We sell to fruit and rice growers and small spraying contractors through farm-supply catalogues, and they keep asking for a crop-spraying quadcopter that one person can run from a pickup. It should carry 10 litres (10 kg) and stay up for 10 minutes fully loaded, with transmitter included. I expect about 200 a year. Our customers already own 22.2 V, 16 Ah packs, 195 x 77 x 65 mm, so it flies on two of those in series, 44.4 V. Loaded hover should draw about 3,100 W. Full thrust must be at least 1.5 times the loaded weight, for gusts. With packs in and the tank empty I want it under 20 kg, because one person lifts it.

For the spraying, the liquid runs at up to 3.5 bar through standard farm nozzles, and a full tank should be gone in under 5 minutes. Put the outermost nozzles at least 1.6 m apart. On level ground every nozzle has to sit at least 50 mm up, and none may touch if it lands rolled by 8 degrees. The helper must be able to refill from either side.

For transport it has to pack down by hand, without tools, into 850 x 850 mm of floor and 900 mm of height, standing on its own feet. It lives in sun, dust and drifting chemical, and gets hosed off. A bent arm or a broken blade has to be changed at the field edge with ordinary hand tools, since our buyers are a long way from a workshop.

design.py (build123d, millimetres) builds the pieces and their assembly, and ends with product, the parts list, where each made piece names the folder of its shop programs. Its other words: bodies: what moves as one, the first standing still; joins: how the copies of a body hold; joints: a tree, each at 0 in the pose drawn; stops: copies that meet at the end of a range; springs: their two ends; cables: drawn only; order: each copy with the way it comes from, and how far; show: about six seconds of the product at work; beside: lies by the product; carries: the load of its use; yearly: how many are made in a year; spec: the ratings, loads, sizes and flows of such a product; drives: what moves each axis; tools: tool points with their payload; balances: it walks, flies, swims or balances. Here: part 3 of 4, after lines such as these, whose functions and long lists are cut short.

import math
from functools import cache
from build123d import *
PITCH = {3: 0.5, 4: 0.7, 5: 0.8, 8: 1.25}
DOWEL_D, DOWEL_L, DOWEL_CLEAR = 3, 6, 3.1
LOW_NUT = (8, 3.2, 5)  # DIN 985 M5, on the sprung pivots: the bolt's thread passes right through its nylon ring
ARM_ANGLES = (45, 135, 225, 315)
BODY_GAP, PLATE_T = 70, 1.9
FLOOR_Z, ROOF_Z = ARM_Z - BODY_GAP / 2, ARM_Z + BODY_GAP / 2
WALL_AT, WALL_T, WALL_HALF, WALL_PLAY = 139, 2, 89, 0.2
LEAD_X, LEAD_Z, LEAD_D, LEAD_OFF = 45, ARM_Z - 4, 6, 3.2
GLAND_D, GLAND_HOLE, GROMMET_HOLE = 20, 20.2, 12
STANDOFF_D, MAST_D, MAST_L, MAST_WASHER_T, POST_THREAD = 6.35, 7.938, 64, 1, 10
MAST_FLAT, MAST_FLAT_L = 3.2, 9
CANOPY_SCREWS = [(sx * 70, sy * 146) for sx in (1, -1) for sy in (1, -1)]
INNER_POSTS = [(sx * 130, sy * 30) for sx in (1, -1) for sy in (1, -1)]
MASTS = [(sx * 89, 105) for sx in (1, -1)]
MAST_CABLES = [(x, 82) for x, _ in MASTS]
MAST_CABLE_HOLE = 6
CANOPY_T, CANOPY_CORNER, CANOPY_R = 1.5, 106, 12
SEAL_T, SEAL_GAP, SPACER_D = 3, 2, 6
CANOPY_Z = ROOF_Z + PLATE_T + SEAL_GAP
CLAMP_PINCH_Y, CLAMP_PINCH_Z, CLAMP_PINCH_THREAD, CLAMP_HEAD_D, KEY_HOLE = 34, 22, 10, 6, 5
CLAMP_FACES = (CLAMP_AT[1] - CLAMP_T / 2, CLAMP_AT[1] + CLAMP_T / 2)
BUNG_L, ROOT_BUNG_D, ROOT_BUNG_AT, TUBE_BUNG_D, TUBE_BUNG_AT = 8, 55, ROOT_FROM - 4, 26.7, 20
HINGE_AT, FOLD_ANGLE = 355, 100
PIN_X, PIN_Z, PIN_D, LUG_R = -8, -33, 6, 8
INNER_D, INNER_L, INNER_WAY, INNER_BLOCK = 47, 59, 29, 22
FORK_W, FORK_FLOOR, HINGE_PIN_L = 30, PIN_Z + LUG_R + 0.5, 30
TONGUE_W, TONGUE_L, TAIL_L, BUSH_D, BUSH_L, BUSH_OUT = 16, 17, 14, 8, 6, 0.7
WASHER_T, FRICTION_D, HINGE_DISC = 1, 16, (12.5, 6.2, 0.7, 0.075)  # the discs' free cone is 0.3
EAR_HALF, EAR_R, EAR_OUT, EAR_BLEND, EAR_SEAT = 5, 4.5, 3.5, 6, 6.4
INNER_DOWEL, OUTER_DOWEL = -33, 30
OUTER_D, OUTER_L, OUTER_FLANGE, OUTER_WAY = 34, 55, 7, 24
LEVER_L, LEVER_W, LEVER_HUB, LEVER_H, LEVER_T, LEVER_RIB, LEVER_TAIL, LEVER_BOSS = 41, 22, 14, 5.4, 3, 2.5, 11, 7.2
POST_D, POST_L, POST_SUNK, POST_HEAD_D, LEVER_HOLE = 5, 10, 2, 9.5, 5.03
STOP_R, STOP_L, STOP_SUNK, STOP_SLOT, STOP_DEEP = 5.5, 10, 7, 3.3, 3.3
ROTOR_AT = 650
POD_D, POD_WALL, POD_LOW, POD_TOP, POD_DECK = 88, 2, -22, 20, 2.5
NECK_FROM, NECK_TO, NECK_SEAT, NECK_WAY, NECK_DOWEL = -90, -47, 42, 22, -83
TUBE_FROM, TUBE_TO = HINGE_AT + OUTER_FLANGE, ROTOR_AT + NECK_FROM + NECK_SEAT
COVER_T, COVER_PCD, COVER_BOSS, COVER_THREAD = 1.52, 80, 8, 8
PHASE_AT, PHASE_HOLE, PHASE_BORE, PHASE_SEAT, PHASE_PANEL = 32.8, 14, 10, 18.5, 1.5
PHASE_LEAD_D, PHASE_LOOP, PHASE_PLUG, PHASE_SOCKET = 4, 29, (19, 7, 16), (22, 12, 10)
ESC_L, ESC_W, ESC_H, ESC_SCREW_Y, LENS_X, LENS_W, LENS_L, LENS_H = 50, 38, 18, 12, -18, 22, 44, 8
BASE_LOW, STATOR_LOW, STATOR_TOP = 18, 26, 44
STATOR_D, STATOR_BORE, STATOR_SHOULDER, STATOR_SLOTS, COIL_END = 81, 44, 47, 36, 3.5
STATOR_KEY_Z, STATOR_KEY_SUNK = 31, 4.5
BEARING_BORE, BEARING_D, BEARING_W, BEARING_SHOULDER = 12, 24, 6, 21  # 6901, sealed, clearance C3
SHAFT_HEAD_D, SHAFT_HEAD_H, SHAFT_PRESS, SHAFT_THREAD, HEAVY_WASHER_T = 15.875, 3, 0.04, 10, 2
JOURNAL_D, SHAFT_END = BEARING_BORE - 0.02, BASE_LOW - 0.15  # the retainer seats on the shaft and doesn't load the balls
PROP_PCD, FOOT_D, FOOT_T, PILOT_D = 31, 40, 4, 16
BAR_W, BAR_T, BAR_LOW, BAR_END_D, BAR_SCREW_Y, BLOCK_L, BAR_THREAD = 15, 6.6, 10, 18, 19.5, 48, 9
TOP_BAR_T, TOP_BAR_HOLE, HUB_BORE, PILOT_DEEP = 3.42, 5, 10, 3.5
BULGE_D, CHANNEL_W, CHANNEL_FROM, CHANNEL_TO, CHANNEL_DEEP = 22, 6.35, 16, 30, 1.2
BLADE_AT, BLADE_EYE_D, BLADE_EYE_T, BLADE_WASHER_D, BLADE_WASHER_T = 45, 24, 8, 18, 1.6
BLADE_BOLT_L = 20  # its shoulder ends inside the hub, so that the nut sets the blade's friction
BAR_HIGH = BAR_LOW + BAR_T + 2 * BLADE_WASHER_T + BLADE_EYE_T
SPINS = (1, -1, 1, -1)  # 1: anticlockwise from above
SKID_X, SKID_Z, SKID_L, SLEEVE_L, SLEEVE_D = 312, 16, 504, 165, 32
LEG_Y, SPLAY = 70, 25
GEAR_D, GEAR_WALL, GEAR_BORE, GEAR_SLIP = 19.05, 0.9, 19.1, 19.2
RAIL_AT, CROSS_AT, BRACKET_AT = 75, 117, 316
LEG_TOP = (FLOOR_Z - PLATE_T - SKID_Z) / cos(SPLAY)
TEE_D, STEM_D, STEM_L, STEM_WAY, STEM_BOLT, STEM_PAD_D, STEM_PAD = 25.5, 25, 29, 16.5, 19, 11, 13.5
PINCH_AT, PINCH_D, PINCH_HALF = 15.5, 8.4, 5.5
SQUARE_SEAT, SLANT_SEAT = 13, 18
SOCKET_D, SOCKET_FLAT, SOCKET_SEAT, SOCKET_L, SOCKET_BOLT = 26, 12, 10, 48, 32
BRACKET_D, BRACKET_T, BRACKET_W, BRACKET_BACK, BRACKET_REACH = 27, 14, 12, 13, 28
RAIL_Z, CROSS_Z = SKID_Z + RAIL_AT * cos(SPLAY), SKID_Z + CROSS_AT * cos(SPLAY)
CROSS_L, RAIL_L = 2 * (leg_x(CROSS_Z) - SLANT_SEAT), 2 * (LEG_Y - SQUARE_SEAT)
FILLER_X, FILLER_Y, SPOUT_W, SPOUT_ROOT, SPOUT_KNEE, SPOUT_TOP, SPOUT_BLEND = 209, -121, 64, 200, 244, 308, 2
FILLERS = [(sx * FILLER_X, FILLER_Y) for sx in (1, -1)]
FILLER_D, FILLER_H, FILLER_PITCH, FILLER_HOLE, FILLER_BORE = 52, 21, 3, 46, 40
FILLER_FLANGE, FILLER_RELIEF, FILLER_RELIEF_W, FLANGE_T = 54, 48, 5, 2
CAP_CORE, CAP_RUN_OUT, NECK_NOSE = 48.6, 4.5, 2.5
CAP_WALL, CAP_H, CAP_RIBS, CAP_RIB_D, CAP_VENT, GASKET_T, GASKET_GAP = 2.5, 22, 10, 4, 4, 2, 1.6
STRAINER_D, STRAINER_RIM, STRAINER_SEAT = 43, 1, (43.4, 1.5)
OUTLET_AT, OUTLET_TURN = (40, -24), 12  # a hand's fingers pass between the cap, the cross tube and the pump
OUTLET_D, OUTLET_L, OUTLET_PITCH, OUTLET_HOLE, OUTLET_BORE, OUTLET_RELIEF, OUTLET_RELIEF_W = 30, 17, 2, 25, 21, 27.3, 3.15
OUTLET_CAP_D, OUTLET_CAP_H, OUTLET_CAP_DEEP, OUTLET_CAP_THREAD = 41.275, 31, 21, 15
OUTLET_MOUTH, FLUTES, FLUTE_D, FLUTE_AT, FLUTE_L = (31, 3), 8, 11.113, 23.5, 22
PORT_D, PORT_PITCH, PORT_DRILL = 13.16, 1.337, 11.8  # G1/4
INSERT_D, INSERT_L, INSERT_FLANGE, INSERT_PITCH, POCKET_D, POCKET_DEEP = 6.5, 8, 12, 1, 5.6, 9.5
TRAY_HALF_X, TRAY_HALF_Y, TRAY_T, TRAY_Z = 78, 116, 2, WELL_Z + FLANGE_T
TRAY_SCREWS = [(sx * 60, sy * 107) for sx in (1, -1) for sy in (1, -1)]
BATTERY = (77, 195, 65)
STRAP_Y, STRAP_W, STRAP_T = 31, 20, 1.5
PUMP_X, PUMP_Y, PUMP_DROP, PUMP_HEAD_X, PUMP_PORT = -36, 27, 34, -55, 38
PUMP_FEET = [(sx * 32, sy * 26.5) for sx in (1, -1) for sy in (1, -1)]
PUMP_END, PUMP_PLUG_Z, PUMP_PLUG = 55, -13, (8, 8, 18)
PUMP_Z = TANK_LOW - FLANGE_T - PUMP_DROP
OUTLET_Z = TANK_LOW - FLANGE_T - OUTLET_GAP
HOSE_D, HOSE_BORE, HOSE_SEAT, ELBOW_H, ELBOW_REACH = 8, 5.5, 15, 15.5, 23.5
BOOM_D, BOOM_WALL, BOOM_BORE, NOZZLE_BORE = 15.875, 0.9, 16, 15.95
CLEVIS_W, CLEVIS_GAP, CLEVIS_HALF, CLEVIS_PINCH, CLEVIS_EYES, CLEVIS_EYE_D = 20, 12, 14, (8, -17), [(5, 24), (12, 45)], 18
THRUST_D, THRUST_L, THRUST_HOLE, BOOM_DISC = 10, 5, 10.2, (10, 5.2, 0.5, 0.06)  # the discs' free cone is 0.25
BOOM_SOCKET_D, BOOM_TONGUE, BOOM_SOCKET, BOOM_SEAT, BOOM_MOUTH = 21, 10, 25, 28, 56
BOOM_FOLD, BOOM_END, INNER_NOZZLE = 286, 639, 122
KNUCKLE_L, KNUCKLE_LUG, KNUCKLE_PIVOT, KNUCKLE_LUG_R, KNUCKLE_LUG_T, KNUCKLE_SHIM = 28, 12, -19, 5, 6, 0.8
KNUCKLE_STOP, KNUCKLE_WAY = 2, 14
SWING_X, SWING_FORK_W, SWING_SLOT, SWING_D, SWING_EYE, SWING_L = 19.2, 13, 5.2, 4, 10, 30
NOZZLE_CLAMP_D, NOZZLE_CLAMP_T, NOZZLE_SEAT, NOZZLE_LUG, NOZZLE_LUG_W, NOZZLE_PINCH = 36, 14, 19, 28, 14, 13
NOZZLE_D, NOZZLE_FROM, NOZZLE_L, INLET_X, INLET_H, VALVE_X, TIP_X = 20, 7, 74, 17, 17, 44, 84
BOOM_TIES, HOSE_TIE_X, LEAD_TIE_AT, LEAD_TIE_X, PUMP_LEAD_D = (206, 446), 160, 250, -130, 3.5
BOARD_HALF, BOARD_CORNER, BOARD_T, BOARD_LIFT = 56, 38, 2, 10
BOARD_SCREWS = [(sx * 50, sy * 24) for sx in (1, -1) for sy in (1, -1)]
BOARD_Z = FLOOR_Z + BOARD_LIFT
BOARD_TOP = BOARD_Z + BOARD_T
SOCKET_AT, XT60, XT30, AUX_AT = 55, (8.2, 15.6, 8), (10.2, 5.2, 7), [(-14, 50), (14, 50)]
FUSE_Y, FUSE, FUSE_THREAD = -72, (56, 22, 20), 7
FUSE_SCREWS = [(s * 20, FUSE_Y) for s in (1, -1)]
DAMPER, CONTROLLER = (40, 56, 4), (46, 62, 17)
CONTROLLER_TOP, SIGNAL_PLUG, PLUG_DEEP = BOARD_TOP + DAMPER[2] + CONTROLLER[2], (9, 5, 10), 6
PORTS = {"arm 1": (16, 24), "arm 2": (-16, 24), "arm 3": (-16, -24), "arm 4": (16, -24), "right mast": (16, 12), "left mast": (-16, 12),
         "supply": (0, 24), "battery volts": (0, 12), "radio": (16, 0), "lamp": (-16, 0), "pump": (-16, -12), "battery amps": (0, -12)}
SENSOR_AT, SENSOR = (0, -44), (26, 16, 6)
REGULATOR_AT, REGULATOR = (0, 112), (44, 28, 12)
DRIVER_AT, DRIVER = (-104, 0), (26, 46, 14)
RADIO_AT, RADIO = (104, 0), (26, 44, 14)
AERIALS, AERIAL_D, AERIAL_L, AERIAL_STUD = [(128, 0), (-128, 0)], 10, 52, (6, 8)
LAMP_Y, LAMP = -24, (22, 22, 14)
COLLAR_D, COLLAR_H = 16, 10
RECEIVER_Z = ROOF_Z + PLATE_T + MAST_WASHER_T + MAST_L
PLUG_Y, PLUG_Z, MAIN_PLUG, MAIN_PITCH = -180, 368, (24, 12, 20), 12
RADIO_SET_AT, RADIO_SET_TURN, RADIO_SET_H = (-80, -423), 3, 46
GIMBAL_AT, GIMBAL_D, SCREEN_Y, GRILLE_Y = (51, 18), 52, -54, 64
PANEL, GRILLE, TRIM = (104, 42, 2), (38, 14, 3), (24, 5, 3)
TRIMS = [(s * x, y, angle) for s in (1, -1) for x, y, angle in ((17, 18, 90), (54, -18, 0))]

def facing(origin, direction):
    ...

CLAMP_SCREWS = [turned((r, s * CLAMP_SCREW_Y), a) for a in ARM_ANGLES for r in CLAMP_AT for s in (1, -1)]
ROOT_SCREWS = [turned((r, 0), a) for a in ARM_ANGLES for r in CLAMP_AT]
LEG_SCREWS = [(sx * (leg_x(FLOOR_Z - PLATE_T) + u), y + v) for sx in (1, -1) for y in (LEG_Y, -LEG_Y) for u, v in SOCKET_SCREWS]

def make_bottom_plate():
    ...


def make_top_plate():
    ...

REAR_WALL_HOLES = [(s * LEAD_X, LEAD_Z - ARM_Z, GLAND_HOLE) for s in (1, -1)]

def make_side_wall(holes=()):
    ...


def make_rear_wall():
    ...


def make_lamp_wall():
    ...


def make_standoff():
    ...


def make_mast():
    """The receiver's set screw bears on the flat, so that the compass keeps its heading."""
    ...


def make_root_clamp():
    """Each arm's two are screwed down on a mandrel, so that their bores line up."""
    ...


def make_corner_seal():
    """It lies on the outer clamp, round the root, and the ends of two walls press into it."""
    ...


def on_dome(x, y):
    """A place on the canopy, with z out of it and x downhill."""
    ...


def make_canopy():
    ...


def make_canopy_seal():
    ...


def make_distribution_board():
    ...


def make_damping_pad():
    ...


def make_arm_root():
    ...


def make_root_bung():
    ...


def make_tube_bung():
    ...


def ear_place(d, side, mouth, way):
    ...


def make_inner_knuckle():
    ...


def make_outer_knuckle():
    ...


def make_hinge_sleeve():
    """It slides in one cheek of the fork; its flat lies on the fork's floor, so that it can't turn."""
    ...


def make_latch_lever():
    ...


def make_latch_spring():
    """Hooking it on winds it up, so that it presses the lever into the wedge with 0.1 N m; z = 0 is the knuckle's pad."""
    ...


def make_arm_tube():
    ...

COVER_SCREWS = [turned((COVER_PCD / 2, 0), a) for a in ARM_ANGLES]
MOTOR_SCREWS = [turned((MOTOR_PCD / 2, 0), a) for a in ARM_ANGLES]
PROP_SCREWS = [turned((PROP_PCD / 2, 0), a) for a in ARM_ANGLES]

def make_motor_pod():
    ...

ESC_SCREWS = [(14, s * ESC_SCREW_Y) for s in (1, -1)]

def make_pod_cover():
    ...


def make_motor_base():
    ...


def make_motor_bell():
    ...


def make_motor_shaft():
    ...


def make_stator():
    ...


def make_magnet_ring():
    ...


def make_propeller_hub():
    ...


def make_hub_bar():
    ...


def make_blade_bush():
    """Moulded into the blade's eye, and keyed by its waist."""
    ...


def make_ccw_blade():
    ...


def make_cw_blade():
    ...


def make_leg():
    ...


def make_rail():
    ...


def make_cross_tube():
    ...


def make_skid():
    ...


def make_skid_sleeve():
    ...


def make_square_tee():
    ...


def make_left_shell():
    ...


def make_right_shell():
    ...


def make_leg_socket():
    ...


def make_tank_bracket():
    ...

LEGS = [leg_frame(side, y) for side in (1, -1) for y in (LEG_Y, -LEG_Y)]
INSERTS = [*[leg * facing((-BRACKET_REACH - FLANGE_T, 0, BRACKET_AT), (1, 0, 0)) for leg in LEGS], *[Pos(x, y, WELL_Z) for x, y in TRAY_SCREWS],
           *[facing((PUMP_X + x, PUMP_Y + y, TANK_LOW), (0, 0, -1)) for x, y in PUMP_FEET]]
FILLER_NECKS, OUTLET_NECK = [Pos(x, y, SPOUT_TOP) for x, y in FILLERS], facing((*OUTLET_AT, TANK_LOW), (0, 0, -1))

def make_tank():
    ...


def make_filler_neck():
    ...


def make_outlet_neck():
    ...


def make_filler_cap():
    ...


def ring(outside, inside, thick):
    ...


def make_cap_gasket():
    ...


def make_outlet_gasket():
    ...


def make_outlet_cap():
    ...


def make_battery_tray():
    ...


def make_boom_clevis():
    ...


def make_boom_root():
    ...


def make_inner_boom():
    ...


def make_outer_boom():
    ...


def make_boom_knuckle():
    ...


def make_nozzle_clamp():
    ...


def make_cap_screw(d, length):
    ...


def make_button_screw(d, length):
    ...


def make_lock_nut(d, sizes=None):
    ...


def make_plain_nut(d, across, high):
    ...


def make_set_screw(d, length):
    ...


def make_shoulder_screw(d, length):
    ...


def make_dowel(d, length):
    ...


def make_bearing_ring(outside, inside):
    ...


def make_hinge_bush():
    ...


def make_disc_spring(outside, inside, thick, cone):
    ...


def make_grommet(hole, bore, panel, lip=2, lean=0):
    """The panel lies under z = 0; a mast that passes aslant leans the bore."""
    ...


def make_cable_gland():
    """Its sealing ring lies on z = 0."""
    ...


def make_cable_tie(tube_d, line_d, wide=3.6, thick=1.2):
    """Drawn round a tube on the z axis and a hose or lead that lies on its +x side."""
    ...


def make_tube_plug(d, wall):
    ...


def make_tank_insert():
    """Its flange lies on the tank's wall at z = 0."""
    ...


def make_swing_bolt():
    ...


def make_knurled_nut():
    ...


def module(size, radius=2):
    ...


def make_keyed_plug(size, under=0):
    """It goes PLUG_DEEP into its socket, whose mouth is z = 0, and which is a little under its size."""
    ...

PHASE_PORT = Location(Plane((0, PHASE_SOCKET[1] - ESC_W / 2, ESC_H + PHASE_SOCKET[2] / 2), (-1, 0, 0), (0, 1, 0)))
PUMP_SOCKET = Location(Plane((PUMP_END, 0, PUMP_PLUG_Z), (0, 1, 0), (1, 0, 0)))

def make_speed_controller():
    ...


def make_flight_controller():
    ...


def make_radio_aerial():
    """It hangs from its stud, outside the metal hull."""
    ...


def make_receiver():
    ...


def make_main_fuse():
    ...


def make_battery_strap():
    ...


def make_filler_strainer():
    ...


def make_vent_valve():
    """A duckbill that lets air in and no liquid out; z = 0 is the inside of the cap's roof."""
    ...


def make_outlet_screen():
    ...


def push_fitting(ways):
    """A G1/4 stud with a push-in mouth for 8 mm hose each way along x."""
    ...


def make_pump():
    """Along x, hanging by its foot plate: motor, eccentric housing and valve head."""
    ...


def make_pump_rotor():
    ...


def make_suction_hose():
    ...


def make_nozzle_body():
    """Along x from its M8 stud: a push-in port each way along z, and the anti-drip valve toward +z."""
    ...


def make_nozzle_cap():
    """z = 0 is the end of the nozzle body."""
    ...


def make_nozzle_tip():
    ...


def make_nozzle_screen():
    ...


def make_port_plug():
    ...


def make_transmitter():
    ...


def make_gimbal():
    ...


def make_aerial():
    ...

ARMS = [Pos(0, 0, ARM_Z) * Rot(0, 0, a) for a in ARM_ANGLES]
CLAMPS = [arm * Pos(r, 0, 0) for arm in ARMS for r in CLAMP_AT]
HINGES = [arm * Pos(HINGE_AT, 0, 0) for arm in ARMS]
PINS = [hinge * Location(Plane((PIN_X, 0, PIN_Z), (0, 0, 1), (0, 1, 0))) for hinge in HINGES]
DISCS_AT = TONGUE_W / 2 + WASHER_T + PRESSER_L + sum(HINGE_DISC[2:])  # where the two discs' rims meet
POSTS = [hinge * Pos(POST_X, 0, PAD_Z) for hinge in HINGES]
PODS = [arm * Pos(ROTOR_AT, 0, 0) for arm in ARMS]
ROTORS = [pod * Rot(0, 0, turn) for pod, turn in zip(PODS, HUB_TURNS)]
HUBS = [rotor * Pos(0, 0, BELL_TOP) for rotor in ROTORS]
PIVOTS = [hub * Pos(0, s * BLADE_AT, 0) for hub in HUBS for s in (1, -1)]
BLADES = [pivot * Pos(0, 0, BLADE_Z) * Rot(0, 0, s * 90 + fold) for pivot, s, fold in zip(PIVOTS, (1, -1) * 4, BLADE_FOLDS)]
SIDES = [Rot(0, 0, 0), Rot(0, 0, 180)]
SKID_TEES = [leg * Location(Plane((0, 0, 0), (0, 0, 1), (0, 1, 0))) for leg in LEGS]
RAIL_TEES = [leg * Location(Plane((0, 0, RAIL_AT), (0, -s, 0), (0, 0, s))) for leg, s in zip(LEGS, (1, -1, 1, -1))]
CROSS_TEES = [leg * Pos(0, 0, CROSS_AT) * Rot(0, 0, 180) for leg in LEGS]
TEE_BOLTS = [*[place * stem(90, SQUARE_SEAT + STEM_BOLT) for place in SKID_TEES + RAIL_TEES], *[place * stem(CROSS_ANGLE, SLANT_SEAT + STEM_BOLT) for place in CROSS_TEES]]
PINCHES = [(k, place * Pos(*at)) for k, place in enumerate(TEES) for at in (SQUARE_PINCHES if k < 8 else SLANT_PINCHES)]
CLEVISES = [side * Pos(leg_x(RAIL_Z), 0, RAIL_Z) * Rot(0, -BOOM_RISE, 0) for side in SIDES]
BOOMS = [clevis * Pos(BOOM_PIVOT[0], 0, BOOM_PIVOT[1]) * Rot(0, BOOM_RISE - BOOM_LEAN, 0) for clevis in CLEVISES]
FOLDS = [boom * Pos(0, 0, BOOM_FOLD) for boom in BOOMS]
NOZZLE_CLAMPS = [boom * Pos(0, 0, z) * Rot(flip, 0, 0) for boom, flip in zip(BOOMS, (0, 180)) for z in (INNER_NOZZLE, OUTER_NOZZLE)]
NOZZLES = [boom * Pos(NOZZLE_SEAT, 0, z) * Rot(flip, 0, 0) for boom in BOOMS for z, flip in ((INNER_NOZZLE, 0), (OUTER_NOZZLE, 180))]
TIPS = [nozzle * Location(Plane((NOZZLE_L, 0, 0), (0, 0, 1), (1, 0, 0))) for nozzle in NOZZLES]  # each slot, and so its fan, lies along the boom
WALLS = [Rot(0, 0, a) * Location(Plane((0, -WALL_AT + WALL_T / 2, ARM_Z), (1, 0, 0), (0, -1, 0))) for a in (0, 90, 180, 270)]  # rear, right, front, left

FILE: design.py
ARM_SOCKETS = [Rot(0, 0, a) * Pos(SOCKET_AT, 0, BOARD_TOP) for a in ARM_ANGLES]
CAPS = [Pos(x, y, SPOUT_TOP + FILLER_H + GASKET_GAP) for x, y in FILLERS]
OUTLET = Pos(*OUTLET_AT, OUTLET_Z)
ELBOW = OUTLET * Pos(0, 0, -OUTLET_CAP_H) * Rot(0, 0, OUTLET_TURN) * Rot(0, 180, 0)
PUMP = Pos(PUMP_X, PUMP_Y, PUMP_Z)
PUMP_TEE = PUMP * Location(Plane((PUMP_HEAD_X, PUMP_PORT, 0), (1, 0, 0), (0, 1, 0)))
RADIO_SET = Pos(*RADIO_SET_AT, 0) * Rot(0, 0, RADIO_SET_TURN)
FLIP = Rot(180, 0, 0)
MAST_GROMMETS, CABLE_GROMMETS = ([Pos(0, 0, CANOPY_Z) * on_dome(*at) for at in places] for places in (MASTS, MAST_CABLES))
MAST_LEAN = (Location((0, 0, 0), MAST_GROMMETS[0].orientation) * Pos(0, 0, 1)).position.get_angle(Vector(0, 0, 1))
# Ties: z along the tube, x toward the hose or lead
BOOM_TIE_PLACES = [boom * Pos(0, 0, z) * Rot(0, 0, s * 90) for boom, s in zip(BOOMS, (1, -1)) for z in BOOM_TIES]
HOSE_TIES = [Location(Plane((s * HOSE_TIE_X, LEG_Y, CROSS_Z), (0, 0, -1), (s, 0, 0))) for s in (1, -1)]
LEAD_TIES = [LEGS[3] * Location(Plane((0, 0, LEAD_TIE_AT), (0, 1, 0), (0, 0, -1))), Location(Plane((LEAD_TIE_X, LEG_Y, CROSS_Z), (0, -1, 0), (1, 0, 0)))]

if __name__ == "__main__":
    root_clamp, standoff, mast, side_wall, arm_root = make_root_clamp(), make_standoff(), make_mast(), make_side_wall(), make_arm_root()
    inner_knuckle, outer_knuckle, latch_lever, arm_tube = make_inner_knuckle(), make_outer_knuckle(), make_latch_lever(), make_arm_tube()
    corner_seal, latch_spring, hinge_sleeve, hinge_spring, friction_washer = make_corner_seal(), make_latch_spring(), make_hinge_sleeve(), make_disc_spring(*HINGE_DISC), ring(FRICTION_D, BUSH_D + 0.4, WASHER_T)
    phase_grommet, phase_plug, signal_plug, radio_aerial = make_grommet(PHASE_HOLE, PHASE_BORE, PHASE_PANEL), make_keyed_plug(PHASE_PLUG), make_keyed_plug(SIGNAL_PLUG), make_radio_aerial()
    motor_pod, pod_cover, speed_controller, lens = make_motor_pod(), make_pod_cover(), make_speed_controller(), module((LENS_W, LENS_L, LENS_H), 3)
    motor_base, motor_bell, motor_shaft, heavy_washer, stator, magnet_ring = make_motor_base(), make_motor_bell(), make_motor_shaft(), ring(15, 5.3, HEAVY_WASHER_T), make_stator(), make_magnet_ring()
    outer_ring, inner_ring, hinge_bush = make_bearing_ring(BEARING_D, 16.4), make_bearing_ring(15.8, BEARING_BORE), make_hinge_bush()
    hub, hub_bar, ccw_blade, cw_blade, blade_bush = make_propeller_hub(), make_hub_bar(), make_ccw_blade(), make_cw_blade(), make_blade_bush()
    leg, rail, cross_tube, skid, sleeve = make_leg(), make_rail(), make_cross_tube(), make_skid(), make_skid_sleeve()
    square_tee, left_shell, right_shell, leg_socket, tank_bracket = make_square_tee(), make_left_shell(), make_right_shell(), make_leg_socket(), make_tank_bracket()
    filler_neck, filler_cap, cap_gasket, tank_insert, battery, strap = make_filler_neck(), make_filler_cap(), make_cap_gasket(), make_tank_insert(), module(BATTERY, 5), make_battery_strap()
    clevis, boom_root, inner_boom, outer_boom, boom_knuckle, nozzle_clamp = make_boom_clevis(), make_boom_root(), make_inner_boom(), make_outer_boom(), make_boom_knuckle(), make_nozzle_clamp()
    nozzle_body, nozzle_cap, nozzle_tip, nozzle_screen, port_plug = make_nozzle_body(), make_nozzle_cap(), make_nozzle_tip(), make_nozzle_screen(), make_port_plug()
    skid_plug, boom_plug, swing_bolt, knurled_nut = make_tube_plug(GEAR_D, GEAR_WALL), make_tube_plug(BOOM_D, BOOM_WALL), make_swing_bolt(), make_knurled_nut()
    blade_washer, m5_washer, fold_washer, spacer = ring(BLADE_WASHER_D, 6.4, BLADE_WASHER_T), ring(THRUST_D, 5.3, WASHER_T), ring(9, 4.3, KNUCKLE_SHIM), ring(SPACER_D, 3, BOARD_LIFT)
    strainer, vent_valve, receiver, gimbal, gland, main_plug = make_filler_strainer(), make_vent_valve(), make_receiver(), make_gimbal(), make_cable_gland(), module(MAIN_PLUG)
    grommet, mast_grommet, cable_grommet = make_grommet(GROMMET_HOLE, 8, WALL_T), make_grommet(GROMMET_HOLE, 8, CANOPY_T, lean=MAST_LEAN), make_grommet(MAST_CABLE_HOLE, 4, CANOPY_T, 1.5)
    canopy_spacer, mast_washer, thrust_sleeve, boom_spring = ring(SPACER_D, 3.2, SEAL_GAP), ring(12, 4.3, MAST_WASHER_T), ring(THRUST_D, 5.3, THRUST_L), make_disc_spring(*BOOM_DISC)
    boom_tie, hose_tie, lead_tie = make_cable_tie(BOOM_D, HOSE_D), make_cable_tie(GEAR_D, HOSE_D), make_cable_tie(GEAR_D, PUMP_LEAD_D, 2.5, 1)
    xt60_socket, xt60_plug, xt30_socket, xt30_plug = module(XT60, 1), module((*XT60[:2], 14), 1), module(XT30, 1), module((*XT30[:2], 9), 1)
    m3x8, m4x10, dowel, m4_nut, m5_nut = make_button_screw(3, 8), make_button_screw(4, 10), make_dowel(DOWEL_D, DOWEL_L), make_lock_nut(4), make_lock_nut(5)
    pivot_nut = make_lock_nut(5, LOW_NUT)
    root_bung, tube_bung = make_root_bung(), make_tube_bung()
    assembly = Compound(children=[
        Pos(0, 0, FLOOR_Z - PLATE_T) * make_bottom_plate(),  # Bottom plate-1
        Pos(0, 0, ROOF_Z) * make_top_plate(),  # Top plate-1
        WALLS[0] * make_rear_wall(),  # Rear wall-1
        *[place * side_wall for place in WALLS[1:3]],  # Side wall
        WALLS[3] * make_lamp_wall(),  # Lamp wall-1
        *[WALLS[0] * Pos(x, y, 0) * FLIP * gland for x, y, _ in REAR_WALL_HOLES],  # Cable gland
        *[WALLS[0] * Pos(x, y, WALL_T) * make_plain_nut(GLAND_D, 26, 6) for x, y, _ in REAR_WALL_HOLES],  # Gland nut
        WALLS[3] * Pos(0, 0, WALL_T) * grommet,  # Grommet-1
        *[place * root_clamp for place in CLAMPS],  # Root clamp
        *[place * Pos(0, -CLAMP_PINCH_Y, CLAMP_PINCH_Z) * make_cap_screw(3, 30) for place in CLAMPS],  # Clamp screw
        *[Pos(x, y, ROOF_Z + PLATE_T) * make_button_screw(3, 10) for x, y in ROOT_SCREWS],  # Root screw
        *[arm * Location(Plane((CLAMP_FACES[0], 0, 0), (0, -1, 0), (-1, 0, 0))) * corner_seal for arm in ARMS],  # Corner seal
        *[Pos(x, y, FLOOR_Z) * standoff for x, y in CANOPY_SCREWS + INNER_POSTS],  # Standoff
        *[Pos(x, y, FLOOR_Z - PLATE_T) * FLIP * m3x8 for x, y in CLAMP_SCREWS + CANOPY_SCREWS + INNER_POSTS],  # Bottom screw
        *[Pos(x, y, ROOF_Z + PLATE_T) * m3x8 for x, y in CLAMP_SCREWS + INNER_POSTS],  # Top screw
        Pos(0, 0, ROOF_Z + PLATE_T) * make_canopy_seal(),  # Canopy seal-1
        *[Pos(x, y, ROOF_Z + PLATE_T) * canopy_spacer for x, y in CANOPY_SCREWS],  # Canopy spacer
        Pos(0, 0, CANOPY_Z) * make_canopy(),  # Canopy-1
        *[place * mast_grommet for place in MAST_GROMMETS],  # Mast grommet
        *[place * cable_grommet for place in CABLE_GROMMETS],  # Cable grommet
        *[Pos(x, y, CANOPY_Z + CANOPY_T) * make_button_screw(3, 10) for x, y in CANOPY_SCREWS],  # Canopy screw
        *[Pos(x, y, z) * mast_washer for z in (ROOF_Z + PLATE_T, ROOF_Z - MAST_WASHER_T) for x, y in MASTS],  # Mast washer
        *[Pos(x, y, RECEIVER_Z - MAST_L) * mast for x, y in MASTS],  # Mast
        *[Pos(x, y, ROOF_Z - MAST_WASHER_T) * FLIP * m4x10 for x, y in MASTS],  # Mast screw
        *[Pos(x, y, RECEIVER_Z) * receiver for x, y in MASTS],  # Satellite receiver
        *[facing((x, y - MAST_FLAT - 4, RECEIVER_Z - COLLAR_H / 2), (0, -1, 0)) * make_set_screw(3, 4) for x, y in MASTS],  # Receiver screw
        *[Pos(x, y, FLOOR_Z) * spacer for x, y in BOARD_SCREWS],  # Board spacer
        *[Pos(x, y, FLOOR_Z - PLATE_T) * FLIP * make_button_screw(3, 6) for x, y in BOARD_SCREWS],  # Spacer screw
        Pos(0, 0, BOARD_Z) * make_distribution_board(),  # Distribution board-1
        *[Pos(x, y, BOARD_TOP) * make_button_screw(3, 6) for x, y in BOARD_SCREWS],  # Board screw
        *[place * xt60_socket for place in ARM_SOCKETS],  # Arm socket
        *[place * Pos(0, 0, XT60[2]) * xt60_plug for place in ARM_SOCKETS],  # Arm plug
        *[Pos(x, y, BOARD_TOP) * xt30_socket for x, y in AUX_AT],  # Auxiliary socket
        *[Pos(x, y, BOARD_TOP + XT30[2]) * xt30_plug for x, y in AUX_AT],  # Auxiliary plug
        Pos(*SENSOR_AT, BOARD_TOP) * module(SENSOR, 1),  # Current sensor-1
        Pos(0, 0, BOARD_TOP) * make_damping_pad(),  # Damping pad-1
        Pos(0, 0, BOARD_TOP + DAMPER[2]) * make_flight_controller(),  # Flight controller-1
        *[Pos(x, y, CONTROLLER_TOP) * signal_plug for x, y in PORTS.values()],  # Signal plug
        Pos(0, FUSE_Y, FLOOR_Z) * make_main_fuse(),  # Main fuse-1
        *[Pos(x, y, FLOOR_Z - PLATE_T) * FLIP * m3x8 for x, y in FUSE_SCREWS],  # Fuse screw
        Pos(*REGULATOR_AT, FLOOR_Z) * module(REGULATOR),  # Regulator-1
        Pos(*DRIVER_AT, FLOOR_Z) * module(DRIVER),  # Pump driver-1
        Pos(*RADIO_AT, FLOOR_Z) * module(RADIO),  # Radio receiver-1
        *[Pos(x, y, FLOOR_Z - PLATE_T) * radio_aerial for x, y in AERIALS],  # Radio aerial
        *[Pos(x, y, FLOOR_Z) * make_plain_nut(AERIAL_STUD[0], 10, 3.2) for x, y in AERIALS],  # Aerial nut
        WALLS[3] * Pos(-LAMP_Y, 0, WALL_T) * module((LAMP[0], LAMP[2], LAMP[1])),  # Status lamp-1
        *[Pos(s * LEAD_X, PLUG_Y, PLUG_Z) * main_plug for s in (1, -1)],  # Power plug

        *[Pos(s * LEAD_X, PLUG_Y, PLUG_Z) * FLIP * main_plug for s in (1, -1)],  # Battery plug
        *[arm * arm_root for arm in ARMS],  # Arm root
        *[arm * Pos(ROOT_BUNG_AT, 0, 0) * root_bung for arm in ARMS],  # Root bung
        *[place * inner_knuckle for place in HINGES],  # Inner knuckle
        *[place * Pos(*ear_place(INNER_D, s, -INNER_L, 1), EAR_HALF) * make_cap_screw(3, 10) for place in HINGES for s in (1, -1)],  # Knuckle screw
        *[place * Pos(INNER_DOWEL, 0, INNER_D / 2 - DOWEL_L) * dowel for place in HINGES],  # Knuckle dowel
        *[place * Pos(0, STOP_R, -STOP_SUNK) * make_dowel(DOWEL_D, STOP_L) for place in POSTS],  # Latch stop
        *[place * Pos(0, 0, LEVER_BOSS) * latch_lever for place in POSTS],  # Latch lever
        *[place * latch_spring for place in POSTS],  # Latch spring
        *[place * Pos(0, 0, -POST_SUNK) * make_shoulder_screw(POST_D, POST_L) for place in POSTS],  # Latch screw
        *[place * Pos(0, 0, TONGUE_W / 2 + WASHER_T) * hinge_sleeve for place in PINS],  # Hinge sleeve
        *[place * Pos(0, 0, DISCS_AT) * Rot(flip, 0, 0) * hinge_spring for place in PINS for flip in (180, 0)],  # Hinge spring
        *[place * Pos(0, 0, DISCS_AT + sum(HINGE_DISC[2:]) - HINGE_PIN_L) * make_shoulder_screw(PIN_D, HINGE_PIN_L) for place in PINS],  # Hinge pin
        *[place * FLIP * Pos(0, 0, FORK_W / 2) * m5_washer for place in PINS],  # Hinge washer
        *[place * FLIP * Pos(0, 0, FORK_W / 2 + WASHER_T) * pivot_nut for place in PINS],  # Hinge nut
        *[place * outer_knuckle for place in HINGES],  # Outer knuckle
        *[place * Rot(flip, 0, 0) * Pos(0, 0, TONGUE_W / 2 + BUSH_OUT) * hinge_bush for place in PINS for flip in (0, 180)],  # Hinge bush
        *[place * Rot(flip, 0, 0) * Pos(0, 0, TONGUE_W / 2) * friction_washer for place in PINS for flip in (0, 180)],  # Friction washer
        *[arm * Location(Plane((TUBE_FROM, 0, 0), (0, 0, 1), (1, 0, 0))) * arm_tube for arm in ARMS],  # Arm tube
        *[place * Pos(TUBE_BUNG_AT, 0, 0) * tube_bung for place in HINGES],  # Tube bung
        *[arm * Pos(x, 0, OUTER_D / 2 - DOWEL_L) * dowel for arm in ARMS for x in (HINGE_AT + OUTER_DOWEL, ROTOR_AT + NECK_DOWEL)],  # Tube dowel
        *[arm * Pos(*ear_place(OUTER_D, -1, x, way), EAR_HALF) * make_cap_screw(3, 10) for arm in ARMS for x, way in ((HINGE_AT + OUTER_L, -1), (ROTOR_AT + NECK_FROM, 1))],  # Tube screw
        *[place * motor_pod for place in PODS],  # Motor pod
        *[place * Pos(0, 0, POD_LOW - COVER_T) * pod_cover for place in PODS],  # Pod cover
        *[place * Pos(x, y, POD_LOW - COVER_T) * FLIP * m3x8 for place in PODS for x, y in COVER_SCREWS],  # Cover screw
        *[place * Pos(0, 0, POD_LOW) * speed_controller for place in PODS],  # Speed controller
        *[place * Pos(0, 0, POD_LOW) * PHASE_PORT * phase_plug for place in PODS],  # Phase plug
        *[place * Pos(PHASE_AT, 0, POD_TOP - POD_DECK + PHASE_PANEL) * phase_grommet for place in PODS],  # Phase grommet
        *[place * Pos(LENS_X, 0, POD_LOW) * FLIP * lens for place in PODS],  # Arm lamp
        *[place * Pos(x, y, POD_LOW - COVER_T) * FLIP * m3x8 for place in PODS for x, y in ESC_SCREWS],  # Controller screw
        *[place * motor_base for place in PODS],  # Motor base
        *[place * Pos(x, y, POD_TOP - POD_DECK) * FLIP * m4x10 for place in PODS for x, y in MOTOR_SCREWS],  # Motor screw
        *[place * facing((STATOR_BORE / 2 - STATOR_KEY_SUNK, 0, STATOR_KEY_Z), (1, 0, 0)) * dowel for place in PODS],  # Stator key
        *[place * stator for place in PODS],  # Stator
        *[place * Pos(0, 0, z) * outer_ring for place in PODS for z in (BASE_LOW, STATOR_TOP - BEARING_W)],  # Bearing outer ring
        *[place * Pos(0, 0, z) * inner_ring for place in PODS for z in (BASE_LOW, STATOR_TOP - BEARING_W)],  # Bearing inner ring
        *[place * motor_shaft for place in ROTORS],  # Motor shaft
        *[place * motor_bell for place in ROTORS],  # Motor bell
        *[place * magnet_ring for place in ROTORS],  # Magnet ring
        *[place * Pos(0, 0, SHAFT_END - HEAVY_WASHER_T) * heavy_washer for place in ROTORS],  # Retainer
        *[place * Pos(0, 0, SHAFT_END - HEAVY_WASHER_T) * FLIP * make_button_screw(5, 10) for place in ROTORS],  # Retainer screw
        *[place * hub for place in HUBS],  # Propeller hub
        *[place * Pos(x, y, FOOT_T) * make_cap_screw(3, 10) for place in HUBS for x, y in PROP_SCREWS],  # Hub screw
        *[place * Pos(0, 0, BAR_HIGH) * hub_bar for place in HUBS],  # Hub bar
        *[place * Pos(0, s * BAR_SCREW_Y, BAR_HIGH + TOP_BAR_T - CHANNEL_DEEP) * make_button_screw(3, 10) for place in HUBS for s in (1, -1)],  # Bar screw
        *[place * Pos(0, 0, BAR_HIGH + TOP_BAR_T - BLADE_BOLT_L) * make_shoulder_screw(PIN_D, BLADE_BOLT_L) for place in PIVOTS],  # Blade bolt
        *[place * Pos(0, 0, BAR_LOW) * FLIP * m5_nut for place in PIVOTS],  # Blade nut
        *[place * Pos(0, 0, z) * blade_washer for place in PIVOTS for z in (BAR_LOW + BAR_T, BAR_HIGH - BLADE_WASHER_T)],  # Blade washer
        *[place * blade_bush for place in BLADES],  # Blade bush
        *[place * ccw_blade for k, place in enumerate(BLADES) if SPINS[k // 2] > 0],  # CCW blade
        *[place * cw_blade for k, place in enumerate(BLADES) if SPINS[k // 2] < 0],  # CW blade
        *[place * Pos(0, 0, SQUARE_SEAT) * leg for place in LEGS],  # Leg
        *[place * Pos(0, 0, LEG_TOP) * leg_socket for place in LEGS],  # Leg socket
        *[Pos(x, y, FLOOR_Z) * make_button_screw(4, 8) for x, y in LEG_SCREWS],  # Socket screw
        *[place * facing((0, s * SOCKET_FLAT, LEG_TOP - SOCKET_BOLT), (0, s, 0)) * make_cap_screw(4, 30) for place, s in zip(LEGS, (1, -1) * 2)],  # Socket bolt
        *[place * facing((0, -s * SOCKET_FLAT, LEG_TOP - SOCKET_BOLT), (0, -s, 0)) * m4_nut for place, s in zip(LEGS, (1, -1) * 2)],  # Socket nut
        *[place * square_tee for place in SKID_TEES + RAIL_TEES],  # Square tee
        *[place * left_shell for place in CROSS_TEES],  # Left shell
        *[place * right_shell for place in CROSS_TEES],  # Right shell
        *[place * facing((0, STEM_PAD, 0), (0, 1, 0)) * make_cap_screw(4, 35) for place in TEE_BOLTS],  # Tee bolt
        *[place * facing((0, -STEM_PAD, 0), (0, -1, 0)) * m4_nut for place in TEE_BOLTS],  # Tee nut
        *[place * facing((0, PINCH_HALF, 0), (0, 1, 0)) * make_cap_screw(3, 16) for _, place in PINCHES],  # Pinch screw
        *[place * facing((0, -PINCH_HALF, 0), (0, -1, 0)) * make_lock_nut(3) for _, place in PINCHES],  # Pinch nut
        *[place * Location(Plane((0, -SQUARE_SEAT, RAIL_AT), (1, 0, 0), (0, -1, 0))) * rail for place in LEGS[::2]],  # Rail
        *[Location(Plane((-CROSS_L / 2, y, CROSS_Z), (0, 1, 0), (1, 0, 0))) * cross_tube for y in (LEG_Y, -LEG_Y)],  # Cross tube
        *[side * facing((SKID_X, -SKID_L / 2, SKID_Z), (0, 1, 0)) * skid for side in SIDES],  # Skid
        *[side * facing((SKID_X, s * SKID_L / 2, SKID_Z), (0, -s, 0)) * sleeve for side in SIDES for s in (1, -1)],  # Skid sleeve
        *[side * facing((SKID_X, s * SKID_L / 2, SKID_Z), (0, s, 0)) * skid_plug for side in SIDES for s in (1, -1)],  # Skid plug
        *[place * Pos(0, 0, BRACKET_AT) * tank_bracket for place in LEGS],  # Tank bracket
        *[place * facing((BRACKET_BACK, 0, BRACKET_AT), (1, 0, 0)) * make_cap_screw(4, 50) for place in LEGS],  # Bracket screw
        Pos() * make_tank(),  # Tank-1
        *[place * filler_neck for place in FILLER_NECKS],  # Filler neck
        OUTLET_NECK * make_outlet_neck(),  # Outlet neck-1
        *[place * tank_insert for place in INSERTS],  # Tank insert
        *[place * filler_cap for place in CAPS],  # Filler cap
        *[place * Pos(0, 0, -GASKET_T) * cap_gasket for place in CAPS],  # Cap gasket
        *[place * vent_valve for place in CAPS],  # Vent valve
        *[Pos(x, y, SPOUT_TOP + FILLER_H - STRAINER_SEAT[1]) * strainer for x, y in FILLERS],  # Filler strainer
        OUTLET * make_outlet_cap(),  # Outlet cap-1
        OUTLET * make_outlet_gasket(),  # Outlet gasket-1
        OUTLET * Pos(0, 0, -OUTLET_CAP_DEEP) * make_outlet_screen(),  # Outlet screen-1
        ELBOW * push_fitting((1,)),  # Outlet elbow-1
        Pos() * make_suction_hose(),  # Suction hose-1
        PUMP * make_pump(),  # Pump-1
        PUMP * make_pump_rotor(),  # Pump rotor-1
        PUMP * PUMP_SOCKET * make_keyed_plug(PUMP_PLUG),  # Pump plug-1
        PUMP_TEE * push_fitting((1, -1)),  # Pump tee-1
        *[PUMP * Pos(x, y, PUMP_DROP - 2) * FLIP * m4x10 for x, y in PUMP_FEET],  # Pump screw
        Pos(0, 0, TRAY_Z) * make_battery_tray(),  # Battery tray-1
        *[Pos(x, y, TRAY_Z + TRAY_T) * m4x10 for x, y in TRAY_SCREWS],  # Tray screw
        *[Pos(s * (TRAY_HALF_X - BATTERY[0] / 2), 0, TRAY_Z + TRAY_T) * battery for s in (1, -1)],  # Battery
        *[Pos(0, s * STRAP_Y, TRAY_Z) * strap for s in (1, -1)],  # Battery strap
        *[place * clevis for place in CLEVISES],  # Boom clevis
        *[place * facing((CLEVIS_PINCH[0], 0, CLEVIS_PINCH[1]), (1, 0, 0)) * make_cap_screw(4, 16) for place in CLEVISES],  # Clevis screw
        *[place * facing((CLEVIS_HALF, 0, 0), (1, 0, 0)) * make_cap_screw(4, 35) for place in CLEVISES],  # Clevis bolt
        *[place * facing((-CLEVIS_HALF, 0, 0), (-1, 0, 0)) * m4_nut for place in CLEVISES],  # Clevis nut
        *[place * facing((0, CLEVIS_W / 2 + k * BOOM_DISC[2], 0), (0, 1, 0)) * boom_spring for place in BOOMS for k in (0, 1)],  # Boom spring
        *[place * facing((0, CLEVIS_W / 2 + 2 * BOOM_DISC[2] + BOOM_DISC[3], 0), (0, 1, 0)) * make_cap_screw(5, 30) for place in BOOMS],  # Boom bolt
        *[place * facing((0, -CLEVIS_GAP / 2, 0), (0, -1, 0)) * thrust_sleeve for place in BOOMS],  # Thrust sleeve
        *[place * facing((0, -CLEVIS_GAP / 2 - THRUST_L, 0), (0, -1, 0)) * m5_washer for place in BOOMS],  # Thrust washer
        *[place * facing((0, -CLEVIS_GAP / 2 - THRUST_L - WASHER_T, 0), (0, -1, 0)) * pivot_nut for place in BOOMS],  # Boom nut
        *[place * facing((0, s * BOOM_TONGUE / 2, 0), (0, s, 0)) * m5_washer for place in BOOMS for s in (1, -1)],  # Boom washer
        *[place * boom_root for place in BOOMS],  # Boom root
        *[place * Pos(0, 0, BOOM_SEAT) * inner_boom for place in BOOMS],  # Inner boom
        *[place * Pos(0, 0, KNUCKLE_STOP) * outer_boom for place in FOLDS],  # Outer boom
        *[place * Rot(flip, 0, 0) * boom_knuckle for place in FOLDS for flip in (0, 180)],  # Boom knuckle
        *[place * facing((KNUCKLE_PIVOT, KNUCKLE_SHIM / 2 + KNUCKLE_LUG_T, 0), (0, 1, 0)) * make_cap_screw(4, 20) for place in FOLDS],  # Fold bolt
        *[place * facing((KNUCKLE_PIVOT, -KNUCKLE_SHIM / 2 - KNUCKLE_LUG_T, 0), (0, -1, 0)) * m4_nut for place in FOLDS],  # Fold nut
        *[place * facing((KNUCKLE_PIVOT, -KNUCKLE_SHIM / 2, 0), (0, 1, 0)) * fold_washer for place in FOLDS],  # Fold washer
        *[place * facing((SWING_X, -6, KNUCKLE_LUG / 2), (0, 1, 0)) * make_dowel(SWING_D, 12) for place in FOLDS],  # Swing pin
        *[place * Pos(SWING_X, 0, KNUCKLE_LUG / 2) * swing_bolt for place in FOLDS],  # Swing bolt
        *[place * Pos(SWING_X, 0, -KNUCKLE_LUG) * FLIP * knurled_nut for place in FOLDS],  # Knurled nut
        *[place * Pos(0, 0, BOOM_END) * boom_plug for place in BOOMS],  # Boom plug
        *[place * nozzle_clamp for place in NOZZLE_CLAMPS],  # Nozzle clamp
        *[place * facing((NOZZLE_LUG_W / 2, NOZZLE_PINCH, 0), (1, 0, 0)) * make_cap_screw(3, 16) for place in NOZZLE_CLAMPS],  # Nozzle screw
        *[place * nozzle_body for place in NOZZLES],  # Nozzle body
        *[place * facing((0, 0, 0), (1, 0, 0)) * make_plain_nut(8, 13, 4) for place in NOZZLES],  # Nozzle nut
        *[place * nozzle_screen for place in TIPS],  # Nozzle screen
        *[place * nozzle_tip for place in TIPS],  # Nozzle tip
        *[place * nozzle_cap for place in TIPS],  # Nozzle cap
        *[place * Pos(INLET_X, 0, -INLET_H) * FLIP * port_plug for place in NOZZLES[1::2]],  # Port plug
        *[place * boom_tie for place in BOOM_TIE_PLACES],  # Boom tie
        *[place * hose_tie for place in HOSE_TIES],  # Hose tie
        *[place * lead_tie for place in LEAD_TIES],  # Lead tie
        RADIO_SET * make_transmitter(),  # Transmitter-1
        *[RADIO_SET * Pos(s * GIMBAL_AT[0], GIMBAL_AT[1], RADIO_SET_H) * gimbal for s in (1, -1)],  # Transmitter stick
        RADIO_SET * Pos(0, SCREEN_Y, RADIO_SET_H - PANEL[2]) * module(PANEL, 1),  # Transmitter panel-1
        RADIO_SET * Pos(0, GRILLE_Y, RADIO_SET_H - GRILLE[2]) * module(GRILLE, 1),  # Transmitter grille-1
        *[RADIO_SET * Pos(x, y, RADIO_SET_H) * Rot(0, 0, angle) * module(TRIM) for x, y, angle in TRIMS],  # Transmitter trim
        RADIO_SET * Pos(3, SCREEN_Y - 2, RADIO_SET_H) * module((66, 28, 1), 1),  # Transmitter screen-1
        RADIO_SET * Pos(0, 80, 28) * make_aerial(),  # Transmitter aerial-1
    ])


def copies(name, count, group=0):
    """The names of a piece's copies in one of its equal groups."""
    return [f"{name}-{group * count + k + 1}" for k in range(count)]


def spot(body, place, point, way):
    return [body, [round(v, 2) for v in (place * Pos(*point)).position], [round(v, 4) for v in (Location((0, 0, 0), place.orientation) * Pos(*way)).position.normalized()]]


def point(place, *at):
    return spot("", place, at, (0, 0, 1))[1]


def way(place, *direction):
    return spot("", place, (0, 0, 0), direction)[2]


def put(names, direction=None, travel=30):
    names = [names] if isinstance(names, str) else names
    return {"put": names, "from": list(direction), "travel": travel} if direction else {"put": names}


def made(name, material, finish, **more):
    return {name: {"folder": name.lower().replace(" ", "_"), "material": material, "finish": finish, **more}}


def bought(name, what, finish="stainless steel", **more):
    return {name: {"bought": what, "finish": finish, **more}}


def thread(male, d, pitch, start, end):
    return {"male": male, "d": d, "pitch": pitch, "from": list(start), "to": list(end)}


ABOVE, BELOW, HERE = (0, 0, 1), (0, 0, -1), Location()
ALUMINIUM, STRONG_ALLOY, LAMINATE, NYLON, STAINLESS = "aluminium 6061-T6", "aluminium 7075-T6", "phenolic laminate", "PA6-GF30", "stainless steel 303"
ANODISED, CARBON, BLACK, WHITE, GREEN = "#1c1c1e anodised aluminium", "#303134 anodised aluminium", "black plastic", "#f0f0ee plastic", "#17a56b plastic"
MOTOR_SET = "frameless outrunner motor 8118, 100 rpm/V, 48 V 2400 W, 36 slots, 42 magnets"
ESC_UNIT = "potted speed controller 12S 80 A, field-oriented, with arm lamp"
PUMP_UNIT = "diaphragm pump with brushless motor 12 V 40 W, 5 L/min, with bypass valve at 3.5 bar"
NOZZLE_UNIT = "spray nozzle 110-015 with anti-drip valve, screen and bayonet cap, 8 mm push-in, stainless M8 stud"
GLAND_UNIT = "cable gland M20 x 1.5 with locknut and a seal for two 6 mm leads, nylon"
RADIO_UNIT = "two-stick radio transmitter 2.4 GHz with display"
MAIN_CONNECTOR = "two-pole anti-spark connector with 8 mm contacts, 150 A, 300 A for 10 s"
SHOULDER_THREAD = {"material": "alloy steel 12.9", "threads": [thread(True, 5, 0.8, (0, 0, -2.4), (0, 0, -9.5))]}
PIVOT_NUT = {"bought": "low nylon-insert lock nut DIN 985 M5, stainless A2", "finish": "stainless steel", "material": "stainless steel 304", "grams": 1.1,
             "threads": [thread(False, 5, PITCH[5], (0, 0, 0), (0, 0, LOW_NUT[1]))]}
STUD_THREAD = [thread(True, PORT_D, PORT_PITCH, (0, 0, 0), (0, 0, -7))]

pieces = {
    **made("Bottom plate", STRONG_ALLOY, ANODISED), **made("Top plate", STRONG_ALLOY, ANODISED),
    **made("Side wall", LAMINATE, BLACK), **made("Rear wall", LAMINATE, BLACK), **made("Lamp wall", LAMINATE, BLACK),
    **made("Root clamp", ALUMINIUM, ANODISED), **made("Standoff", ALUMINIUM, ANODISED), **made("Mast", ALUMINIUM, ANODISED),
    **made("Canopy", "ASA", "#c4141e plastic"), **made("Canopy seal", "foam", "black foam"), **made("Corner seal", "foam", "black foam"), **made("Damping pad", "foam", "black foam"),
    **made("Root bung", "foam", "black foam"), **made("Tube bung", "foam", "black foam"),
    **made("Distribution board", "FR4", "black plastic"),
    **made("Arm root", NYLON, "#303134 plastic"), **made("Inner knuckle", ALUMINIUM, ANODISED), **made("Outer knuckle", ALUMINIUM, ANODISED),
    **made("Latch lever", ALUMINIUM, ANODISED), **made("Arm tube", ALUMINIUM, CARBON), **made("Motor pod", ALUMINIUM, ANODISED), **made("Pod cover", "aluminium 5052-H32", ANODISED),
    **made("Latch spring", "stainless spring steel 301", "stainless steel"), **made("Hinge sleeve", STAINLESS, "stainless steel"), **made("Blade bush", ALUMINIUM, ANODISED),
    **made("Motor base", ALUMINIUM, ANODISED), **made("Motor bell", ALUMINIUM, ANODISED), **made("Motor shaft", STAINLESS, "stainless steel"),
    **made("Propeller hub", ALUMINIUM, ANODISED), **made("Hub bar", ALUMINIUM, ANODISED), **made("CCW blade", NYLON, "#2a2b30 plastic"), **made("CW blade", NYLON, "#2a2b30 plastic"),
    **made("Leg", STRONG_ALLOY, CARBON), **made("Rail", ALUMINIUM, CARBON), **made("Cross tube", ALUMINIUM, CARBON), **made("Skid", STRONG_ALLOY, CARBON), **made("Skid sleeve", "foam", "#38383a foam"),
    **made("Leg socket", ALUMINIUM, ANODISED), **made("Square tee", NYLON, BLACK), **made("Left shell", NYLON, BLACK), **made("Right shell", NYLON, BLACK),
    **made("Tank bracket", ALUMINIUM, ANODISED),
    **made("Tank", "HDPE", WHITE),
    **made("Filler neck", "HDPE", WHITE, threads=[thread(True, FILLER_D, FILLER_PITCH, (0, 0, FILLER_H - NECK_NOSE), (0, 0, FLANGE_T + FILLER_RELIEF_W))]),
    **made("Outlet neck", "HDPE", WHITE, threads=[thread(True, OUTLET_D, OUTLET_PITCH, (0, 0, OUTLET_L - NECK_NOSE), (0, 0, FLANGE_T + OUTLET_RELIEF_W))]),
    **made("Filler cap", "PP", WHITE, threads=[thread(False, FILLER_D, FILLER_PITCH, (0, 0, CAP_WALL - CAP_H), (0, 0, -CAP_RUN_OUT))]),
    **made("Outlet cap", "acetal (POM)", WHITE, threads=[thread(False, OUTLET_D, OUTLET_PITCH, (0, 0, -OUTLET_MOUTH[1]), (0, 0, -OUTLET_CAP_THREAD))]),
    **made("Cap gasket", "rubber FKM", "black rubber"), **made("Outlet gasket", "rubber FKM", "black rubber"), **made("Battery tray", LAMINATE, BLACK),
    **made("Boom clevis", ALUMINIUM, ANODISED), **made("Boom root", ALUMINIUM, ANODISED), **made("Inner boom", ALUMINIUM, CARBON), **made("Outer boom", ALUMINIUM, CARBON),
    **made("Boom knuckle", ALUMINIUM, ANODISED), **made("Nozzle clamp", ALUMINIUM, ANODISED),
    **{name: {"bought": size, "finish": "stainless steel"} for size, names in {
        "ISO7380 M3x6": ["Spacer screw", "Board screw"], "ISO7380 M3x8": ["Bottom screw", "Top screw", "Cover screw", "Controller screw", "Fuse screw"], "ISO7380 M3x10": ["Bar screw", "Canopy screw", "Root screw"],
        "ISO7380 M4x8": ["Socket screw"], "ISO7380 M4x10": ["Mast screw", "Motor screw", "Pump screw", "Tray screw"], "ISO7380 M5x10": ["Retainer screw"],
        "ISO4762 M3x10": ["Knuckle screw", "Tube screw", "Hub screw"], "ISO4762 M3x16": ["Pinch screw", "Nozzle screw"], "ISO4762 M3x30": ["Clamp screw"], "ISO4762 M4x16": ["Clevis screw"],
        "ISO4762 M4x20": ["Fold bolt"], "ISO4762 M4x30": ["Socket bolt"], "ISO4762 M4x35": ["Tee bolt", "Clevis bolt"], "ISO4762 M4x50": ["Bracket screw"], "ISO4762 M5x30": ["Boom bolt"],
        "ISO10511 M3": ["Pinch nut"], "ISO10511 M4": ["Socket nut", "Tee nut", "Fold nut", "Clevis nut"], "ISO7040 M5": ["Blade nut"], "ISO4035 M6": ["Aerial nut"],
        "ISO2338 3x6": ["Knuckle dowel", "Tube dowel", "Stator key"], "ISO2338 4x12": ["Swing pin"], "ISO4026 M3x4": ["Receiver screw"], "ISO4035 M8": ["Nozzle nut"],
        "ISO7089 M5": ["Thrust washer", "Hinge washer"], "DIN466 M4": ["Knurled nut"], "BEARING 6901": ["Bearing outer ring", "Bearing inner ring"]}.items() for name in names},
    **bought("Tank insert", "headed self-tapping insert for plastics M4, 6.5 x 8, head 12 x 2", "brass", material="brass", grams=3,
             threads=[thread(False, 4, 0.7, (0, 0, FLANGE_T), (0, 0, -INSERT_L)), thread(True, INSERT_D, -INSERT_PITCH, (0, 0, 0), (0, 0, -INSERT_L))]),
    "Hinge nut": PIVOT_NUT, "Boom nut": PIVOT_NUT,
    **bought("Boom washer", "NYLON M5", WHITE), **bought("Fold washer", "NYLON M4", WHITE),
    **bought("Retainer", "heavy washer DIN 7349 M5, 5.3 x 15 x 2", material="stainless steel 304", grams=2.4),
    **bought("Mast washer", "large or penny washer ISO7093 M4, 12 x 1, zinc steel", "zinc steel", material="mild steel", grams=0.77),
    **bought("Canopy spacer", "round spacer M3 x 2, bore 3.2, outside 6, nylon", WHITE, material="PA6", grams=0.05),
    **bought("Thrust sleeve", "round spacer M5 x 5, bore 5.3, outside 10, nylon", WHITE, material="PA6", grams=0.32),
    **bought("Boom spring", "disc spring DIN 2093 A, 10 x 5.2 x 0.5, 325 N", "blackened steel", material="spring steel 51CrV4", grams=0.22, flexible=True),
    **bought("Hinge spring", "disc spring DIN 2093 A, 12.5 x 6.2 x 0.7, 660 N", "blackened steel", material="spring steel 51CrV4", grams=0.51, flexible=True),
    **bought("Friction washer", "plastic washer M8, 8.4 x 16 x 1, thin, nylon", WHITE, material="PA6", grams=0.17),
    **bought("Latch stop", "hardened dowel pin 3 m6 x 10, steel, ISO 8734", "steel", material="hardened steel, 60 HRC", grams=0.55),
    **bought("Blade washer", "plastic washer M6, 6.4 x 18 x 1.6, wide, nylon", WHITE, material="PA6", grams=0.41),
    **bought("Hinge pin", "shoulder screw 6 x 30, M5, ISO 7379, 12.9", "zinc steel", grams=10.4, **SHOULDER_THREAD),
    **bought("Blade bolt", "shoulder screw 6 x 20, M5, ISO 7379, 12.9", "zinc steel", grams=8.2, **SHOULDER_THREAD),
    **bought("Latch screw", "shoulder screw 5 x 10, M4, 12.9", "zinc steel", material="alloy steel 12.9", grams=4, threads=[thread(True, 4, 0.7, (0, 0, -2), (0, 0, -8))]),
    **bought("Hinge bush", "steel-backed dry bush, PTFE-lined, bore 6, outside 8, 6 long", "tin-plated steel", material="mild steel strip with sintered bronze and PTFE lining", grams=0.99),
    **bought("Swing bolt", "swing bolt DIN 444 M4x30, stainless, with nylon locking patch", material="stainless steel 304", grams=5, threads=[thread(True, 4, 0.7, (0, 0, -12), (0, 0, -SWING_L))]),
    **bought("Board spacer", "aluminium round spacer M3 x 10, threaded, outside 6", "aluminium", material="aluminium", grams=0.6, threads=[thread(False, 3, 0.5, (0, 0, 0), (0, 0, BOARD_LIFT))]),
    **bought("Cable gland", GLAND_UNIT, BLACK, material="PA6", grams=13, threads=[thread(True, GLAND_D, 1.5, (0, 0, 0), (0, 0, -8))]),
    **bought("Gland nut", GLAND_UNIT, BLACK, material="PA6", grams=2, threads=[thread(False, GLAND_D, 1.5, (0, 0, 0), (0, 0, 6))]),
    **bought("Grommet", "rubber grommet for a 12 mm hole, 12 x 8, 2 mm panel", "black rubber", material="rubber", grams=0.9, flexible=True),
    **bought("Phase grommet", "rubber grommet for a 14 mm hole, 14 x 10, 1.5 mm panel", "black rubber", material="rubber", grams=1.06, flexible=True),
    **bought("Mast grommet", "rubber grommet for a 12 mm hole, 12 x 8, 1.5 mm panel", "black rubber", material="rubber", grams=0.9, flexible=True),
    **bought("Cable grommet", "rubber grommet for a 6 mm hole, 6 x 4, 1.5 mm panel", "black rubber", material="rubber", grams=0.23, flexible=True),
    **bought("Boom tie", "cable tie 3.6 x 140, nylon, 180 N", WHITE, material="PA6", grams=0.7, flexible=True), **bought("Hose tie", "cable tie 3.6 x 200, nylon, 180 N", WHITE, material="PA6", grams=0.9, flexible=True),
    **bought("Lead tie", "cable tie 2.5 x 100, nylon, 80 N", WHITE, material="PA6", grams=0.3, flexible=True),
    **bought("Skid plug", "ribbed end plug for 3/4 inch tube", BLACK, material="LDPE", grams=1.2, flexible=True), **bought("Boom plug", "ribbed end plug for 5/8 inch tube", BLACK, material="LDPE", grams=1, flexible=True),
    **bought("Stator", MOTOR_SET, "copper", material="electrical steel and copper", grams=330), **bought("Magnet ring", MOTOR_SET, "blackened steel", material="steel and magnets", grams=140),
    **bought("Speed controller", ESC_UNIT, "aluminium", material="aluminium", grams=70, threads=[thread(False, 3, 0.5, (x, y, 0), (x, y, 8)) for x, y in ESC_SCREWS]),
    **bought("Arm lamp", ESC_UNIT, "clear", material="PC", grams=5),
    **bought("Flight controller", "agricultural flight controller 5 V 3 W with gyros, accelerometers, barometer, low-battery landing and current limit", "#44464a plastic", material="aluminium", grams=80),
    **bought("Regulator", "power management unit 44.4 V to 5 V 3 A, with a sense output for the battery's voltage", BLACK, material="ABS", grams=35), **bought("Pump driver", "DC-DC converter 44.4 V to 12 V 5 A with speed input", BLACK, material="ABS", grams=40),
    **bought("Radio receiver", "radio receiver 2.4 GHz 5 V", BLACK, material="ABS", grams=17), **bought("Status lamp", "status lamp module 5 V 0.5 W", BLACK, material="PC", grams=12),
    **bought("Radio aerial", "stub aerial 2.4 GHz on a sealed M6 bulkhead stud", BLACK, material="ABS", grams=5, threads=[thread(True, AERIAL_STUD[0], 1, (0, 0, 0), (0, 0, AERIAL_STUD[1]))]),
    **bought("Signal plug", "keyed latching plug, 1.25 mm pitch, 1 A", WHITE, material="PA6", grams=0.3), **bought("Phase plug", "keyed three-pole plug 60 A with clip-in contacts", "yellow plastic", material="PA6", grams=5),
    **bought("Pump plug", "keyed sealed two-pole plug 5 A", BLACK, material="PA6", grams=2),
    **bought("Satellite receiver", "satellite receiver with compass 5 V 0.5 W, on a collar for an 8 mm mast", WHITE, material="ASA", grams=48,
             threads=[thread(False, 3, 0.5, (0, -COLLAR_D / 2, -COLLAR_H / 2), (0, -4, -COLLAR_H / 2))]),

    **bought("Current sensor", "surface-mount current sensor 250 A, 0.1 milliohm shunt with amplifier, 5 V", BLACK, material="PA6", grams=5),
    **bought("Main fuse", "bolt-down fuse 150 A 58 V in a covered holder", BLACK, material="PA6", grams=40, threads=[thread(False, 3, 0.5, (x, 0, 0), (x, 0, FUSE_THREAD)) for x, _ in FUSE_SCREWS]),
    **bought("Arm socket", "XT60 connector 60 A", "yellow plastic", material="PA6", grams=4), **bought("Arm plug", "XT60 connector 60 A", "yellow plastic", material="PA6", grams=4),
    **bought("Auxiliary socket", "XT30 connector 15 A", "yellow plastic", material="PA6", grams=1), **bought("Auxiliary plug", "XT30 connector 15 A", "yellow plastic", material="PA6", grams=1),
    **bought("Power plug", MAIN_CONNECTOR, BLACK, material="PA6", grams=16), **bought("Battery plug", MAIN_CONNECTOR, "#e8902a plastic", material="PA6", grams=16),
